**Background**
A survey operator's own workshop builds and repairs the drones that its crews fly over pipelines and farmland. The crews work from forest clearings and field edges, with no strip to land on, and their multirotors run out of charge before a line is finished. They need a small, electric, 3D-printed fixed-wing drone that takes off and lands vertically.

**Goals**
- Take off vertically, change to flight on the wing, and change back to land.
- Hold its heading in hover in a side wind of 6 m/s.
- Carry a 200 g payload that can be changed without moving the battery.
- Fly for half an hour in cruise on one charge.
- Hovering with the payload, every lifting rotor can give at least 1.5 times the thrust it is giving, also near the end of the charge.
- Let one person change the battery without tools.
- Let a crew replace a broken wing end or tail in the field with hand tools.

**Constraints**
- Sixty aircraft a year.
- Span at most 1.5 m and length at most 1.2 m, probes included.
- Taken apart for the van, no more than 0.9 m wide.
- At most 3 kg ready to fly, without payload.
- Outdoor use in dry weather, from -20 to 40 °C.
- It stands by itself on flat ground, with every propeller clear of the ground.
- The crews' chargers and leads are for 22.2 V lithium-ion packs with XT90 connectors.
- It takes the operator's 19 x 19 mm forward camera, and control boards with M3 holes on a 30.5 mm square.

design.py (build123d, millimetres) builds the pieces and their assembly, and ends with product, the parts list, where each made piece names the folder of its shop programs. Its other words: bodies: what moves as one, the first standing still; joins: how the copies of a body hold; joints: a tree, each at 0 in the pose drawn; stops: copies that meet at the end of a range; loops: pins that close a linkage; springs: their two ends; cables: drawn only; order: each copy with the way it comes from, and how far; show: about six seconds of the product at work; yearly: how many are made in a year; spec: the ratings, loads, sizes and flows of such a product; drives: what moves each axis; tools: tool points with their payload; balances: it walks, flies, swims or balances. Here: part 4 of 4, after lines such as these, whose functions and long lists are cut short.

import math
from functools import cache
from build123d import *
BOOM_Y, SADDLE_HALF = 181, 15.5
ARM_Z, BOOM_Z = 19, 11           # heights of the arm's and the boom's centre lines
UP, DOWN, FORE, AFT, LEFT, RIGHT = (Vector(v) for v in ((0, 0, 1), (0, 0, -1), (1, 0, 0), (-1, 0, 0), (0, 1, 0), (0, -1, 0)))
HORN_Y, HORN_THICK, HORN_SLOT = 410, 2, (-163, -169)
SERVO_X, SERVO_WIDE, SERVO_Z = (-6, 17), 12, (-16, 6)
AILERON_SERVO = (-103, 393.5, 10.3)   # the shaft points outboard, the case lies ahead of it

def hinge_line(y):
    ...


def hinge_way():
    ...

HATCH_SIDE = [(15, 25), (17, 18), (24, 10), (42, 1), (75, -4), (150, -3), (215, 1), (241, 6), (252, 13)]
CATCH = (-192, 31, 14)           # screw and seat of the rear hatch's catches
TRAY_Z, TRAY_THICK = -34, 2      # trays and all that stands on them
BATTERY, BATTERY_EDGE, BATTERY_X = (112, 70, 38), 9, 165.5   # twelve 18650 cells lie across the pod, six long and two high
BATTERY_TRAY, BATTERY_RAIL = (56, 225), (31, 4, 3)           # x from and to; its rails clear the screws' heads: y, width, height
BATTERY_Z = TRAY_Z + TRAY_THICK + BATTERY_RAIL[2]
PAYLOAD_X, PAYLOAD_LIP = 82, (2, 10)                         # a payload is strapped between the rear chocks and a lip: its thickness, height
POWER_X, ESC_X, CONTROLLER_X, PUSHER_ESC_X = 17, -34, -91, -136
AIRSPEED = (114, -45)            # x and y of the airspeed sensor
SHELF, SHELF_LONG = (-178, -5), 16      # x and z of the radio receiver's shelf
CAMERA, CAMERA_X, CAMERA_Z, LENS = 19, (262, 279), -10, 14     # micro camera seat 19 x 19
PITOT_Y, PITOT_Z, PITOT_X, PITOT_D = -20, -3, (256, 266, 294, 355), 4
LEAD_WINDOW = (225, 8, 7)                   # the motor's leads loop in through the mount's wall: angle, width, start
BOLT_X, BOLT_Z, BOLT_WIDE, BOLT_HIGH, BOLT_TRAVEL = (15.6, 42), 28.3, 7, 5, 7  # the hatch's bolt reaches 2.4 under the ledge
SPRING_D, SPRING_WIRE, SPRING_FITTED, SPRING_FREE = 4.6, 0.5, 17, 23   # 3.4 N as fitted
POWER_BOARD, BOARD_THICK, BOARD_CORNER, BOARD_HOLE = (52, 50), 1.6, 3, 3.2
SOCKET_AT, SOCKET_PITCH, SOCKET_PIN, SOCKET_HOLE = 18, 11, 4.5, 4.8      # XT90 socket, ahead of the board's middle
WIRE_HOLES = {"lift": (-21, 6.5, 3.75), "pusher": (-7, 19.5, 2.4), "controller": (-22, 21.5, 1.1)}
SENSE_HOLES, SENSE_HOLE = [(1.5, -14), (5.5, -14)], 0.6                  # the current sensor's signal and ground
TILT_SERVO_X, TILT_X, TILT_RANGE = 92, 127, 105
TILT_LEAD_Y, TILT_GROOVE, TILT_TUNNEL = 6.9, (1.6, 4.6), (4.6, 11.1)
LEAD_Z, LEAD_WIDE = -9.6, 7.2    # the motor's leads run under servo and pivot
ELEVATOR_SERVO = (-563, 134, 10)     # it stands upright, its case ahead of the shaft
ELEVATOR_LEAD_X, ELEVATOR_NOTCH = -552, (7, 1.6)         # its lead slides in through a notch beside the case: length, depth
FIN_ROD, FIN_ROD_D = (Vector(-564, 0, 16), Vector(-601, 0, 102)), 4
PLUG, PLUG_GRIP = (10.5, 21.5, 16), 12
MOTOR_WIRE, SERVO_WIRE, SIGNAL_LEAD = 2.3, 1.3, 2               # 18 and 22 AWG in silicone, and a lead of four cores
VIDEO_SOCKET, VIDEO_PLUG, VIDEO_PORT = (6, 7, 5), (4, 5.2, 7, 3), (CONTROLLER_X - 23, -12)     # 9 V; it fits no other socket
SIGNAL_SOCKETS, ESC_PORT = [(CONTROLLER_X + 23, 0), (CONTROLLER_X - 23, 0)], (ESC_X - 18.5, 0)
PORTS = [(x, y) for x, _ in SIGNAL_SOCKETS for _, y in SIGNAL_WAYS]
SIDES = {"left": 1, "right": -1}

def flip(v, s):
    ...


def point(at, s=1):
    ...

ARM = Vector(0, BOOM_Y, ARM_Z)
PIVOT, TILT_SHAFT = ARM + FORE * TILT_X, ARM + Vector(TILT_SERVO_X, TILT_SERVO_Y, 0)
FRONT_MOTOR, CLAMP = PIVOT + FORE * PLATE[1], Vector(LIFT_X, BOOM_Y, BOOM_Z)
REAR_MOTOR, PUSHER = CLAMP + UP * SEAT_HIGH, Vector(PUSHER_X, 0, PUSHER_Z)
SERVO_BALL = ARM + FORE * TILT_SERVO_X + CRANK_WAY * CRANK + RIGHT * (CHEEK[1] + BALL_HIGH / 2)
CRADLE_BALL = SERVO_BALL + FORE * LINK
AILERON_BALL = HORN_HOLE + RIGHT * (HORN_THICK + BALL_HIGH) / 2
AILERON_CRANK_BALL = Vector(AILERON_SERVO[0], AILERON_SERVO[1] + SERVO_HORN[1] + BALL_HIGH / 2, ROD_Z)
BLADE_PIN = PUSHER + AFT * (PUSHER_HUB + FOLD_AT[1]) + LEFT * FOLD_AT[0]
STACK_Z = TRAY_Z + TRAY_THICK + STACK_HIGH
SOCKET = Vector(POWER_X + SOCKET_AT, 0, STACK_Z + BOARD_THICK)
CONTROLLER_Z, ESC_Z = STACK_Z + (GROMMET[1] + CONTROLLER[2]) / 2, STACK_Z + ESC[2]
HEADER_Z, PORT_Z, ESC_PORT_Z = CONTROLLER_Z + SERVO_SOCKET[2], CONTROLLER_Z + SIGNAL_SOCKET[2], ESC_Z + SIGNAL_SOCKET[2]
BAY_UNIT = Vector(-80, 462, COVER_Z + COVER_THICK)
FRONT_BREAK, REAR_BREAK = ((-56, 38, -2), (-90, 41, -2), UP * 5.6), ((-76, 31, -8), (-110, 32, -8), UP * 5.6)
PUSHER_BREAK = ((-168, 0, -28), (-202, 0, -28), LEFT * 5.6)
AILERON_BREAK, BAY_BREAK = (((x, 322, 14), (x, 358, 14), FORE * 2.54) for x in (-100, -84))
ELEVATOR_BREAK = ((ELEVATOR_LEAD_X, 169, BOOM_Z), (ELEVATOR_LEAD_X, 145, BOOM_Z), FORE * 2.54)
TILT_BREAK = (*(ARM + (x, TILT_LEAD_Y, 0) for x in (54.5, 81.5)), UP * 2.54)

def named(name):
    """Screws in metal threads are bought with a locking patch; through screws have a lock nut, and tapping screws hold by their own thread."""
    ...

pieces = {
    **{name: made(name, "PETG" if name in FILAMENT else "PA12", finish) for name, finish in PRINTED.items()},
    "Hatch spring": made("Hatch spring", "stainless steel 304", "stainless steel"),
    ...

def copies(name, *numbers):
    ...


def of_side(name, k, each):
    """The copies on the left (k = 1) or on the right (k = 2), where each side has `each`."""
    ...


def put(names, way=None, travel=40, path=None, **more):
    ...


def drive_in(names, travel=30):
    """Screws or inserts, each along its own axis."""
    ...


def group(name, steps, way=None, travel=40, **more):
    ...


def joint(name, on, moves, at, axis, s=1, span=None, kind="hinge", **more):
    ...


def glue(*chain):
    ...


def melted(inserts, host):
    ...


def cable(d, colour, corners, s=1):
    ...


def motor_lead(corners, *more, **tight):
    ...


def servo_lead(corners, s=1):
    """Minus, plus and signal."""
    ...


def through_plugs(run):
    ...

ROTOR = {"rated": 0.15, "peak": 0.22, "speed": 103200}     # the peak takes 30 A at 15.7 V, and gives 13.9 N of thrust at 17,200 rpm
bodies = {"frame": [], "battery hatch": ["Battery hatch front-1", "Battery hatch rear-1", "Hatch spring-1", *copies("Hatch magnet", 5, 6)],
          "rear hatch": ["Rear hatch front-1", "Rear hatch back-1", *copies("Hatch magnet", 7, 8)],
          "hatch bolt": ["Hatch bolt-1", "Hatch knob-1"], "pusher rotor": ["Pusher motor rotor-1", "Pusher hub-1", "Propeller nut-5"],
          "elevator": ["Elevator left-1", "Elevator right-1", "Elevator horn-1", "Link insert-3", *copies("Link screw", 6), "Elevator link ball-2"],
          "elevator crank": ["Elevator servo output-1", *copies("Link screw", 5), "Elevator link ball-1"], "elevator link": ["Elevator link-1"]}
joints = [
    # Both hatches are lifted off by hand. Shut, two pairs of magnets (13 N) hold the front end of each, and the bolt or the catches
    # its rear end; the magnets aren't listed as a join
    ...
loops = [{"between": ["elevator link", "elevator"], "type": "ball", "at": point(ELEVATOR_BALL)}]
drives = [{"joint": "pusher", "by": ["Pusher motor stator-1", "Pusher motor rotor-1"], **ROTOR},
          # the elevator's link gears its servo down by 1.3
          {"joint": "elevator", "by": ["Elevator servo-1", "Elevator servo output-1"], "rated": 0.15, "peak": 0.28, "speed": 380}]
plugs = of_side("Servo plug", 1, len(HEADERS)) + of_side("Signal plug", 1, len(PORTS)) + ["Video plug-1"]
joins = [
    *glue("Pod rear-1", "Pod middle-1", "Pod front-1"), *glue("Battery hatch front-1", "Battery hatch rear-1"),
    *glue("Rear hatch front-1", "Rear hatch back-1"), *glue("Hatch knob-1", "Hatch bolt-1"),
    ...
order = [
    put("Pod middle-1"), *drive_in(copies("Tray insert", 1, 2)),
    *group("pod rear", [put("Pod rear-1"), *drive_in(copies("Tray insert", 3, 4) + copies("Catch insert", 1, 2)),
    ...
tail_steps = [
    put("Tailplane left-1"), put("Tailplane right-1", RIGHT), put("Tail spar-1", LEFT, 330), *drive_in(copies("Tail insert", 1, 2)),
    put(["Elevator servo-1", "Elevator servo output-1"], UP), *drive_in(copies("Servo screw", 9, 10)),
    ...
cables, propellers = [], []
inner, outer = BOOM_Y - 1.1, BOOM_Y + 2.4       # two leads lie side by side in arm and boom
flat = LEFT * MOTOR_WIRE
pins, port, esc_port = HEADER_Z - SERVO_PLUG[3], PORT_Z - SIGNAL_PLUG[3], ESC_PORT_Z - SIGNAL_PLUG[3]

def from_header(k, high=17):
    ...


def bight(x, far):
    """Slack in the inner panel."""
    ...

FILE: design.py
for k, (hand, s) in enumerate(SIDES.items(), 1):
    part = lambda name: f"{name} {hand}-1"
    one, two = (lambda name: f"{named(name)}-{k}"), (lambda name: of_side(name, k, 2))
    out, inward = LEFT * s, RIGHT * s
    front_prop, rear_prop = ("Propeller CW-1", "Propeller CCW-2") if s > 0 else ("Propeller CCW-1", "Propeller CW-2")
    balls, link_screws, aileron_balls = two("Tilt link ball"), two("Link screw"), two("Aileron link ball")
    (wing_coupling, arm_coupling), crank_screw = two("Lead coupling"), copies("Link screw", 6 + k)
    outer_rings, inner_rings = two("Pivot bearing outer ring"), two("Pivot bearing inner ring")
    bodies.update({
        f"{hand} cradle": [part("Cradle"), one("Lift motor stator"), one("Link insert"), balls[1], link_screws[1], *outer_rings,
                           *of_side("Motor screw", k, 4)],
        f"{hand} tilt crank": [one("Tilt servo output"), balls[0], link_screws[0]], f"{hand} tilt link": [one("Tilt link")],
        f"{hand} front rotor": [one("Lift motor rotor"), front_prop, one("Propeller nut")],
        f"{hand} rear rotor": [f"Lift motor rotor-{k + 2}", rear_prop, f"Propeller nut-{k + 2}"],
        f"{hand} aileron": [part("Aileron"), one("Aileron horn"), aileron_balls[1], one("Horn screw"), one("Horn nut")],
        f"{hand} aileron crank": [one("Aileron servo output"), aileron_balls[0], *crank_screw], f"{hand} aileron link": [one("Aileron link")],
        f"{hand} blade": [one("Pusher blade")], f"{hand} catch": [one("Hatch catch")], f"{hand} catch screw": [one("Catch screw")]})
    aileron_axis = flip(hinge_way(), s) * s
    joints += [
        joint(f"{hand} catch screw", "frame", f"{hand} catch screw", CATCH, UP, s, [0, 3600], kind="screw", pitch=0.4, comes_out=True),
        joint(f"{hand} catch", "frame", f"{hand} catch", CATCH, UP, s, after={f"{hand} catch screw": 360},
              holds_by=[one("Hatch catch"), one("Catch screw")]),
        # the arm's stop and its neck meet the cradle about 3 degrees past either end of the range
        joint(f"{hand} tilt", "frame", f"{hand} cradle", PIVOT, RIGHT, s, [0, TILT_RANGE]),
        joint(f"{hand} tilt crank", "frame", f"{hand} tilt crank", TILT_SHAFT, RIGHT, s),
        joint(f"{hand} tilt link", f"{hand} tilt crank", f"{hand} tilt link", SERVO_BALL, RIGHT, s),
        joint(f"{hand} front rotor", f"{hand} cradle", f"{hand} front rotor", FRONT_MOTOR, FORE, s),
        joint(f"{hand} rear rotor", "frame", f"{hand} rear rotor", REAR_MOTOR, UP, s),
        # turning flings the pusher's blades open; when it stops, the hub's springs fold them aft, clear of the ground
        joint(f"{hand} blade", "pusher rotor", f"{hand} blade", BLADE_PIN, DOWN * s, s, [0, 90], holds_by="load"),
        joint(f"{hand} aileron", "frame", f"{hand} aileron", hinge_line(HORN_Y), aileron_axis, s, [-35, 35]),
        joint(f"{hand} aileron crank", "frame", f"{hand} aileron crank", AILERON_SERVO, LEFT, s),
        joint(f"{hand} aileron link", f"{hand} aileron crank", f"{hand} aileron link", AILERON_CRANK_BALL, LEFT, s, kind="ball")]
    loops += [{"between": [f"{hand} tilt link", f"{hand} cradle"], "type": "ball", "at": point(CRADLE_BALL, s)},
              {"between": [f"{hand} aileron link", f"{hand} aileron"], "type": "ball", "at": point(AILERON_BALL, s)}]
    drives += [
        {"joint": f"{hand} tilt", "by": [one("Tilt servo"), one("Tilt servo output")], "rated": 0.4, "peak": 0.6, "speed": 400},
        {"joint": f"{hand} front rotor", "by": [one("Lift motor stator"), one("Lift motor rotor")], **ROTOR},
        {"joint": f"{hand} rear rotor", "by": [f"Lift motor stator-{k + 2}", f"Lift motor rotor-{k + 2}"], **ROTOR},
        {"joint": f"{hand} aileron", "by": [one("Aileron servo"), one("Aileron servo output")], "rated": 0.12, "peak": 0.22, "speed": 500}]
    # The outer wing slides on the spars and hangs on its two lock screws; the rear motor's screws clamp seat and cap on the boom.
    # The arm is bolted through its spigot. The tail socket is screwed to boom and tailplane, and comes off for repair.
    joins += [
        *glue("Pod rear-1", part("Inner panel"), part("Saddle"), part("Mid panel"), part("Arm root"), part("Inner panel"), "Pod middle-1"),
        *glue(part("Arm root"), part("Saddle"), one("Boom")),
        *glue(part("Top lock"), part("Outer panel"), part("Tip panel"), part("Tip cap")), *glue(part("Low lock"), part("Outer panel")),
        *glue(one("Outer spar"), part("Tip panel"), one("Outer rear spar")), *glue(one("Aileron horn"), part("Aileron")),
        *glue(one("Aileron pin"), part("Tip panel")),
        *([one(name), part("Arm"), "glue"] for name in ("Arm flange", "Arm collar", "Arm core", "Pivot spacer")),
        *glue(part("Tail socket"), one("Fin spar"), one("Fin"), one("Fin cap")), *glue(one("Fin"), part("Tail socket"), part("Tail cone")),
        *([ring, part("Cradle"), "press"] for ring in outer_rings),
        *melted(two("Lock insert"), part("Mid panel")), *melted(of_side("Cover insert", k, 8), part("Outer panel")),
        *melted(two("Arm insert"), part("Arm root")),
        *melted([one("Link insert")], part("Cradle")),
        *melted([one("Tail insert")], part("Tailplane")), *melted(two("Skid insert"), part("Tail socket"))]
    order += [
        put(part("Inner panel"), out, 310), put(part("Saddle"), out, 250), put(part("Arm root"), out, 250), *drive_in(two("Arm insert")),
        put(part("Mid panel"), out, 220), *drive_in(two("Lock insert")), put([wing_coupling, one("Signal coupling")], out),
        *group(f"{hand} outer wing", [
            put(part("Outer panel")), *drive_in(of_side("Cover insert", k, 8)), put([part("Top lock"), part("Low lock")], inward),
            *group(f"{hand} aileron", [put(part("Aileron")), put(one("Aileron horn"), DOWN)], AFT),
            put([one("Outer spar"), one("Outer rear spar")], out, 240),
            *group(f"{hand} tip", [put(part("Tip panel")), put(part("Tip cap"), out)], out), put(one("Aileron pin"), aileron_axis * -s, 265),
            *group(f"{hand} cover", [put(part("Wing cover")), put([one("Aileron servo"), one("Aileron servo output")], UP),
                                     *drive_in(of_side("Servo screw", k + 2, 2), 20),
                                     put("Satellite receiver-1" if s > 0 else "Video transmitter-1", UP)], DOWN),
            *drive_in(of_side("Cover screw", k, 8)), put([one("Aileron link"), *aileron_balls], DOWN, 20),
            *drive_in([*crank_screw, one("Horn screw")], 20), put(one("Horn nut"), out, 15)], out, 130),
        *drive_in(two("Lock screw")),
        *group(f"{hand} arm", [
            put(part("Arm")), put(one("Arm collar"), AFT, 60), put(one("Arm flange"), AFT), put(one("Arm core"), AFT, 70),
            put(one("Pivot spacer"), out), put(arm_coupling, path=[FORE * 29.5, inward * 40]),
            put([one("Tilt servo"), one("Tilt servo output")], inward), *drive_in(of_side("Servo screw", k, 2)),
            *group(f"{hand} head", [
                put(part("Cradle")), *drive_in([one("Link insert")]), put([one("Lift motor stator"), one("Lift motor rotor")], FORE),
                *drive_in(of_side("Motor screw", k, 4))], FORE),
            put([outer_rings[0], inner_rings[0]], inward), put([outer_rings[1], inner_rings[1]], out),
            *drive_in([one("Pivot axle")], 45), put(one("Pivot nut"), out),
            put([one("Tilt link"), *balls], inward), *drive_in(link_screws)], FORE),
        *drive_in(two("Arm bolt")),
        put(one("Boom"), AFT, 100), put(one("Slot grommet"), UP), put(one("Motor seat"), UP), put(one("Clamp cap"), DOWN),
        put([f"Lift motor stator-{k + 2}", f"Lift motor rotor-{k + 2}"], UP), *drive_in(of_side("Clamp screw", k, 4))]
    fin_way = (FIN_ROD[1] - FIN_ROD[0]).normalized()
    tail_steps += [
        *group(f"{hand} fin", [put(part("Tail socket")), put(part("Tail cone"), AFT), *drive_in(two("Skid insert")),
                               put(one("Skid"), DOWN), *drive_in(two("Skid screw")),
                               put(one("Fin spar"), fin_way), put(one("Fin"), fin_way, 90), put(one("Fin cap"), UP)], out, 60),
        *drive_in([one("Tail screw")])]
    propellers += [put(front_prop, FORE), put(one("Propeller nut"), FORE), put(rear_prop, UP), put(f"Propeller nut-{k + 2}", UP)]

    # leads to the front motor, the rear motor, the tilt servo, the aileron servo and the unit in the wing's bay
    # The front motor's wires hang in a loop that is long enough for the whole tilt; the outer wing's have slack to be unplugged at its seam,
    # and the tilt servo's to draw its coupling out through the servo's pocket.
    y, low, bay_port = BOOM_Y, ARM_Z + LEAD_Z, PORTS[-1] if s > 0 else (VIDEO_PORT[0], -VIDEO_PORT[1])
    bay_start, bay_middle, bay_end = (corner for corner, _ in through_plugs(BAY_BREAK))
    cables += [
        *motor_lead([
            ((-26, 18.5, ESC_Z), FORE * 4), (-26, 18.5, -2), *through_plugs(FRONT_BREAK), (-102, 62, 10), (-80, 100, 11), (-80, 150, 11),
            (-80, inner, 15), (-54, inner, 24), (-38, inner, 24), (-25, inner, ARM_Z), (66, inner, ARM_Z), (78, y, low), (92, y, low),
            ((115, y, low), flat), ((TILT_X + 3, y, low - 21), flat), (FRONT_MOTOR + UP * LEAD_Z, flat)], s, f"{hand} cradle"),
        *motor_lead([
            ((-42, 18.5, ESC_Z), FORE * 4), (-42, 18.5, -4), *through_plugs(REAR_BREAK), (-120, 50, 8), (-106, 100, 11), (-104, 150, 11),
            (-104, inner, 14), (-128, inner, 20.4), (-145, inner, 20.4), (-160, inner, BOOM_Z + 1), (-270, inner, BOOM_Z + 1),
            (-289, y, BOOM_Z + 1), (-301, y, REAR_MOTOR.Z + 2.2), (REAR_MOTOR + (13, 0, 2.2), flat)], s),
        *servo_lead([
            *from_header(0), *bight(-83, -60), (-83, outer, 19), (-55, outer, 23), (-38, outer, 23), (-25, outer, ARM_Z + 1.5),
            (46, outer, ARM_Z + 1.5), *through_plugs(TILT_BREAK), (ARM + (TILT_SERVO_X + SERVO_X[0], TILT_LEAD_Y, 0), UP * SERVO_WIRE)], s),
        cable(SIGNAL_LEAD, "grey", [(*bay_port, port), (*bay_port, 21), (-88, 40, 21), (-88, 100, 18), (-88, 205, 18), (-62, 235, 18),
                                    (-120, 275, 16), (-84, 303, 17), bay_start, bay_middle], s),
        cable(SIGNAL_LEAD, "grey", [bay_middle, bay_end, (-74, 380, 17), (-74, 420, 15), (-80, 440, 9.5), BAY_UNIT + (0, -11, 3.9)], s),
        *servo_lead([*from_header(1), (-94, 205, 12), (-122, 235, 12), (-64, 275, 12), (-100, 303, 12), *through_plugs(AILERON_BREAK),
                     (-91, 370, 13), (-91, AILERON_SERVO[1] + SERVO_Z[0], 13)], s)]

order += [
    *group("tail", tail_steps, AFT, 60), *drive_in(copies("Boom screw", 1, 2)), put(copies("Boom nut", 1, 2), DOWN),
    put(of_side("Motor connector", 1, 12), path=[[-20, 0, 0], [0, 0, 60]]),
    put(copies("Motor connector", 13, 14, 15), path=[[0, 0, 12], [32, 0, 0], [0, 0, 60]]),
    put(plugs, UP, 60), put("Battery-1", UP, 80), put([*copies("Battery strap", 1, 2), "Payload strap-1"], in_place="wound"),
    *group("rear hatch", [put("Rear hatch front-1"), put("Rear hatch back-1", AFT), put(copies("Hatch magnet", 7, 8), DOWN)], UP),
    put(copies("Hatch catch", 1, 2), UP), *drive_in(copies("Catch screw", 1, 2)),
    {"group": "battery hatch", "steps": [
        put("Battery hatch rear-1"), put("Hatch spring-1", AFT, 60), put("Hatch bolt-1", AFT, 50), put("Hatch knob-1", UP),
        put("Battery hatch front-1", FORE), put(copies("Hatch magnet", 5, 6), DOWN)]},
    # the battery is plugged in to check the throws, and unplugged before the propellers go on; its plug is listed where it goes in to fly,
    # and only the battery hatch is closed after it
    *propellers, put(["Pusher hub-1", *copies("Pusher blade", 1, 2)], AFT), put("Propeller nut-5", AFT, 100),
    put("Battery plug-1", UP, 60),
    put("@battery hatch", (1, 0, 0.25), 60, turn={"at": point((HATCH_SIDE[0][0], 0, 33.5)), "axis": [0, -1, 0], "angle": 10}),
]

# Electrics
# 22.2 V rail: the battery (110 A, 150 A for 10 s) feeds the power board through 10 AWG and the XT90 plug (90 A, 120 A for 10 s), the
#   only isolator; its protection acts on charging only, so that nothing cuts the supply in flight.
#   Hover takes 28 A (32 A with the payload), transition 50 A and cruise 7 A; all five motors at their peak take 105 to 120 A.
#   All of it passes the board's shunts, whose amplifier gives the flight controller 6 mV/A on two wires: it counts the charge used,
#   and eases the throttles from 90 A up.
#   The board feeds the lift speed controller (4 x 50 A, 12 AWG), the pusher's (51 A, 16 AWG) and, through a 10 A fuse, the flight controller.
#   Each motor (30 A at its peak) has three wires of 18 AWG from its speed controller, each with a bullet connector. Full throttle is
#   scaled to 15.7 V at the motor, which the battery still gives when it is nearly empty.
#   The lift speed controller gets its four signals on one lead, and its ground through the supply; the pusher's gets signal and ground.
# 6 V rail, 8 A, on the flight controller's servo sockets: five servos (1.5 A at stall), each on three wires to its own output.
# 5 V rail, 2 A, on its signal sockets: radio receiver, airspeed sensor, camera and satellite receiver, on four cores each.
#   The satellite receiver lies in the left wing's bay, so that its compass is over 250 from every rotor's motor and its wires.
# 9 V rail, 2 A, on its video socket: the video transmitter in the right wing's bay, on four cores.
# Stop: the radio's arming switch and the failsafes stop all motors through the speed controllers' signal leads.
top, pusher_esc = STACK_Z + BOARD_THICK, TRAY_Z + TRAY_THICK + 7
lift_pad, pusher_pad, controller_pad = ((POWER_X + x, y) for x, y, _ in WIRE_HOLES.values())
beside = BATTERY[1] / 2 + 4      # hoses and the camera's lead pass the battery here
for s, colour in ((1, "red"), (-1, "black")):
    pole = SOCKET_PITCH / 2
    cables += [      # battery, lift speed controller, pusher speed controller, flight controller, and the pitot's two hoses
        cable(5, colour, [SOCKET + (0, pole, PLUG[2] + PLUG_GRIP), (SOCKET.X, pole, 20.5), (108, pole, 20.5),
                          (126, pole, BATTERY_Z + BATTERY[2])], s),
        cable(4.4, colour, [(*lift_pad, top), (*lift_pad, -7), (-34, 4, -7), (-34, 4, top + 2.5)], s),
        cable(3, colour, [(*pusher_pad, top), (*pusher_pad, -14), (-2, 27, -14), (-112, 25, -14), (-134, 4, -14), (-134, 4, pusher_esc)], s),
        cable(1.8, colour, [(*controller_pad, top), (*controller_pad, -5), (-18, 11, -3), (-68, 10, -3), (-68, 10, PORT_Z)], s),
        cable(3, "clear", [(PITOT_X[0], PITOT_Y, PITOT_Z + 1.5 * s), (248, PITOT_Y, PITOT_Z + 1.5 * s), (223, -beside, -12 + 1.7 * s),
                           (170, -beside, -12 + 1.7 * s), (143, AIRSPEED[1] + 2.5 * s, -26),
                           (AIRSPEED[0] + 16, AIRSPEED[1] + 2.5 * s, -26)])]
airspeed_port, lift_port, camera_port, current_port, radio_port, _ = PORTS
pusher_side = LEFT.rotate(Axis.X, LEAD_WINDOW[0])       # the pusher's leads leave its base this way, and loop in through the mount's window
pusher_loop = [(PUSHER + FORE * x + pusher_side * r, FORE.cross(pusher_side) * MOTOR_WIRE)
               for x, r in ((13.1, 3), (13.1, 21), (-2.2, 21), (-2.2, 13))]
cables += [          # pusher motor, elevator servo, both speed controllers' signals, current sensor, radio receiver, airspeed sensor, camera
    *motor_lead([((PUSHER_ESC_X - 15, 0, -28), LEFT * 4), *through_plugs(PUSHER_BREAK), (-222, -2, -16), *pusher_loop], room=0),
    *servo_lead([
        *from_header(2), *bight(-98, -126), (-98, outer, 17), (-128, outer, 19.8), (-145, outer, 19.8), (-160, outer, 9), (-250, outer, 8.7),
        (-320, outer, 8.7), (-490, BOOM_Y + 2.5, BOOM_Z), (ELEVATOR_LEAD_X, BOOM_Y + 2.5, BOOM_Z), *through_plugs(ELEVATOR_BREAK),
        ((ELEVATOR_LEAD_X, ELEVATOR_SERVO[1] + SERVO_WIDE / 2, BOOM_Z), ELEVATOR_BREAK[2])]),
    cable(SIGNAL_LEAD, "grey", [(*lift_port, port), (*lift_port, -5), (*ESC_PORT, -5), (*ESC_PORT, esc_port)]),
    *servo_lead([*from_header(5, 10), (-127, -5, 10), (-127, -5, pusher_esc)])[::2],
    *(cable(1, colour, [(POWER_X + x, y, top), (POWER_X + x, y, 5 + n), (current_port[0] + 0.5 - n, current_port[1], 5 + n),
                        (current_port[0] + 0.5 - n, current_port[1], port)])
      for n, ((x, y), colour) in enumerate(zip(SENSE_HOLES, ("yellow", "black")))),
    cable(SIGNAL_LEAD, "grey", [(*radio_port, port), (*radio_port, SHELF[1] + 3), (SHELF[0] + 7, radio_port[1], SHELF[1] + 3)]),
    cable(SIGNAL_LEAD, "grey", [(*airspeed_port, port), (*airspeed_port, 1), (20, -20, 1), (78, AIRSPEED[1], -27),
                                (AIRSPEED[0] - 11, AIRSPEED[1], -27)]),
    cable(SIGNAL_LEAD, "grey", [(*camera_port, port), (*camera_port, 1), (20, 20, 1), (70, beside, -12), (224, beside, -12), (250, 4, CAMERA_Z),
                                (CAMERA_X[0], 4, CAMERA_Z)]),
]


def rotors(turns, pusher):
    """The rear rotors stop once the wing carries."""
    front, rear = 360 * turns, 360 * min(turns, 12)
    return {"left front rotor": -front, "right front rotor": front, "left rear rotor": rear, "right rear rotor": -rear, "pusher": 360 * pusher}


def blades(angle):
    return {"left blade": angle, "right blade": angle}


def tilt(left, right):
    return {"left tilt": left, "right tilt": right}


product = {
    "name": "Printed twin-boom VTOL fixed-wing drone (tilt-rotor aircraft)",
    "yearly": 60,
    "pieces": pieces, "bodies": bodies, "joins": joins, "joints": joints, "loops": loops, "drives": drives, "cables": cables, "order": order,
    "stops": [{"joint": "hatch bolt", "at": at, "between": ["Hatch knob-1", "Battery hatch rear-1"]} for at in (0, BOLT_TRAVEL)]
    + [{"joint": f"{hand} blade", "at": at, "between": [f"Pusher blade-{k}", "Pusher hub-1"]} for k, hand in enumerate(SIDES, 1) for at in (0, 90)],
    "springs": [{"copy": "Hatch spring-1", "from": ["hatch bolt", point((BOLT_X[1], 0, BOLT_Z))],
                 "to": ["battery hatch", point((BOLT_X[1] + SPRING_FITTED, 0, BOLT_Z))]}],
    # It balances 58 behind the leading edge, and 48 with the payload; the battery has one place, between its chocks.
    "tools": [{"on": "Battery tray-1", "at": point((PAYLOAD_X, BATTERY_RAIL[0], BATTERY_Z)), "payload_kg": 0.2}],
    # On the ground the front rotors are parked tilted up, and the pusher's blades are folded.
    "balances": True,
    "show": [
        {"move": tilt(90, 90), "seconds": 1},
        {"move": {**rotors(4, 0), **tilt(TILT_RANGE, 75)}, "seconds": 1, "steady": True},
        {"move": {**rotors(8, 0), **tilt(90, 90)}, "seconds": 1, "steady": True},
        {"move": {**rotors(12, 3), **tilt(45, 45), **blades(90)}, "seconds": 1, "steady": True},
        {"move": {**rotors(16, 7), **tilt(0, 0), "left aileron": 30, "right aileron": -30, "elevator": 22}, "seconds": 1, "steady": True},
        {"move": {**rotors(20, 11), "left aileron": -30, "right aileron": 30, "elevator": -22}, "seconds": 1, "steady": True},
        {"move": {**rotors(22, 13), "left aileron": 0, "right aileron": 0, "elevator": 0}, "seconds": 0.5, "steady": True}],
    "spec": {"grams": 2165, "size": [1008, 1300, None], "volts": 22.2, "watts": 180, "run_hours": 0.5, "use": "outdoor", "rpm": 17200},
}
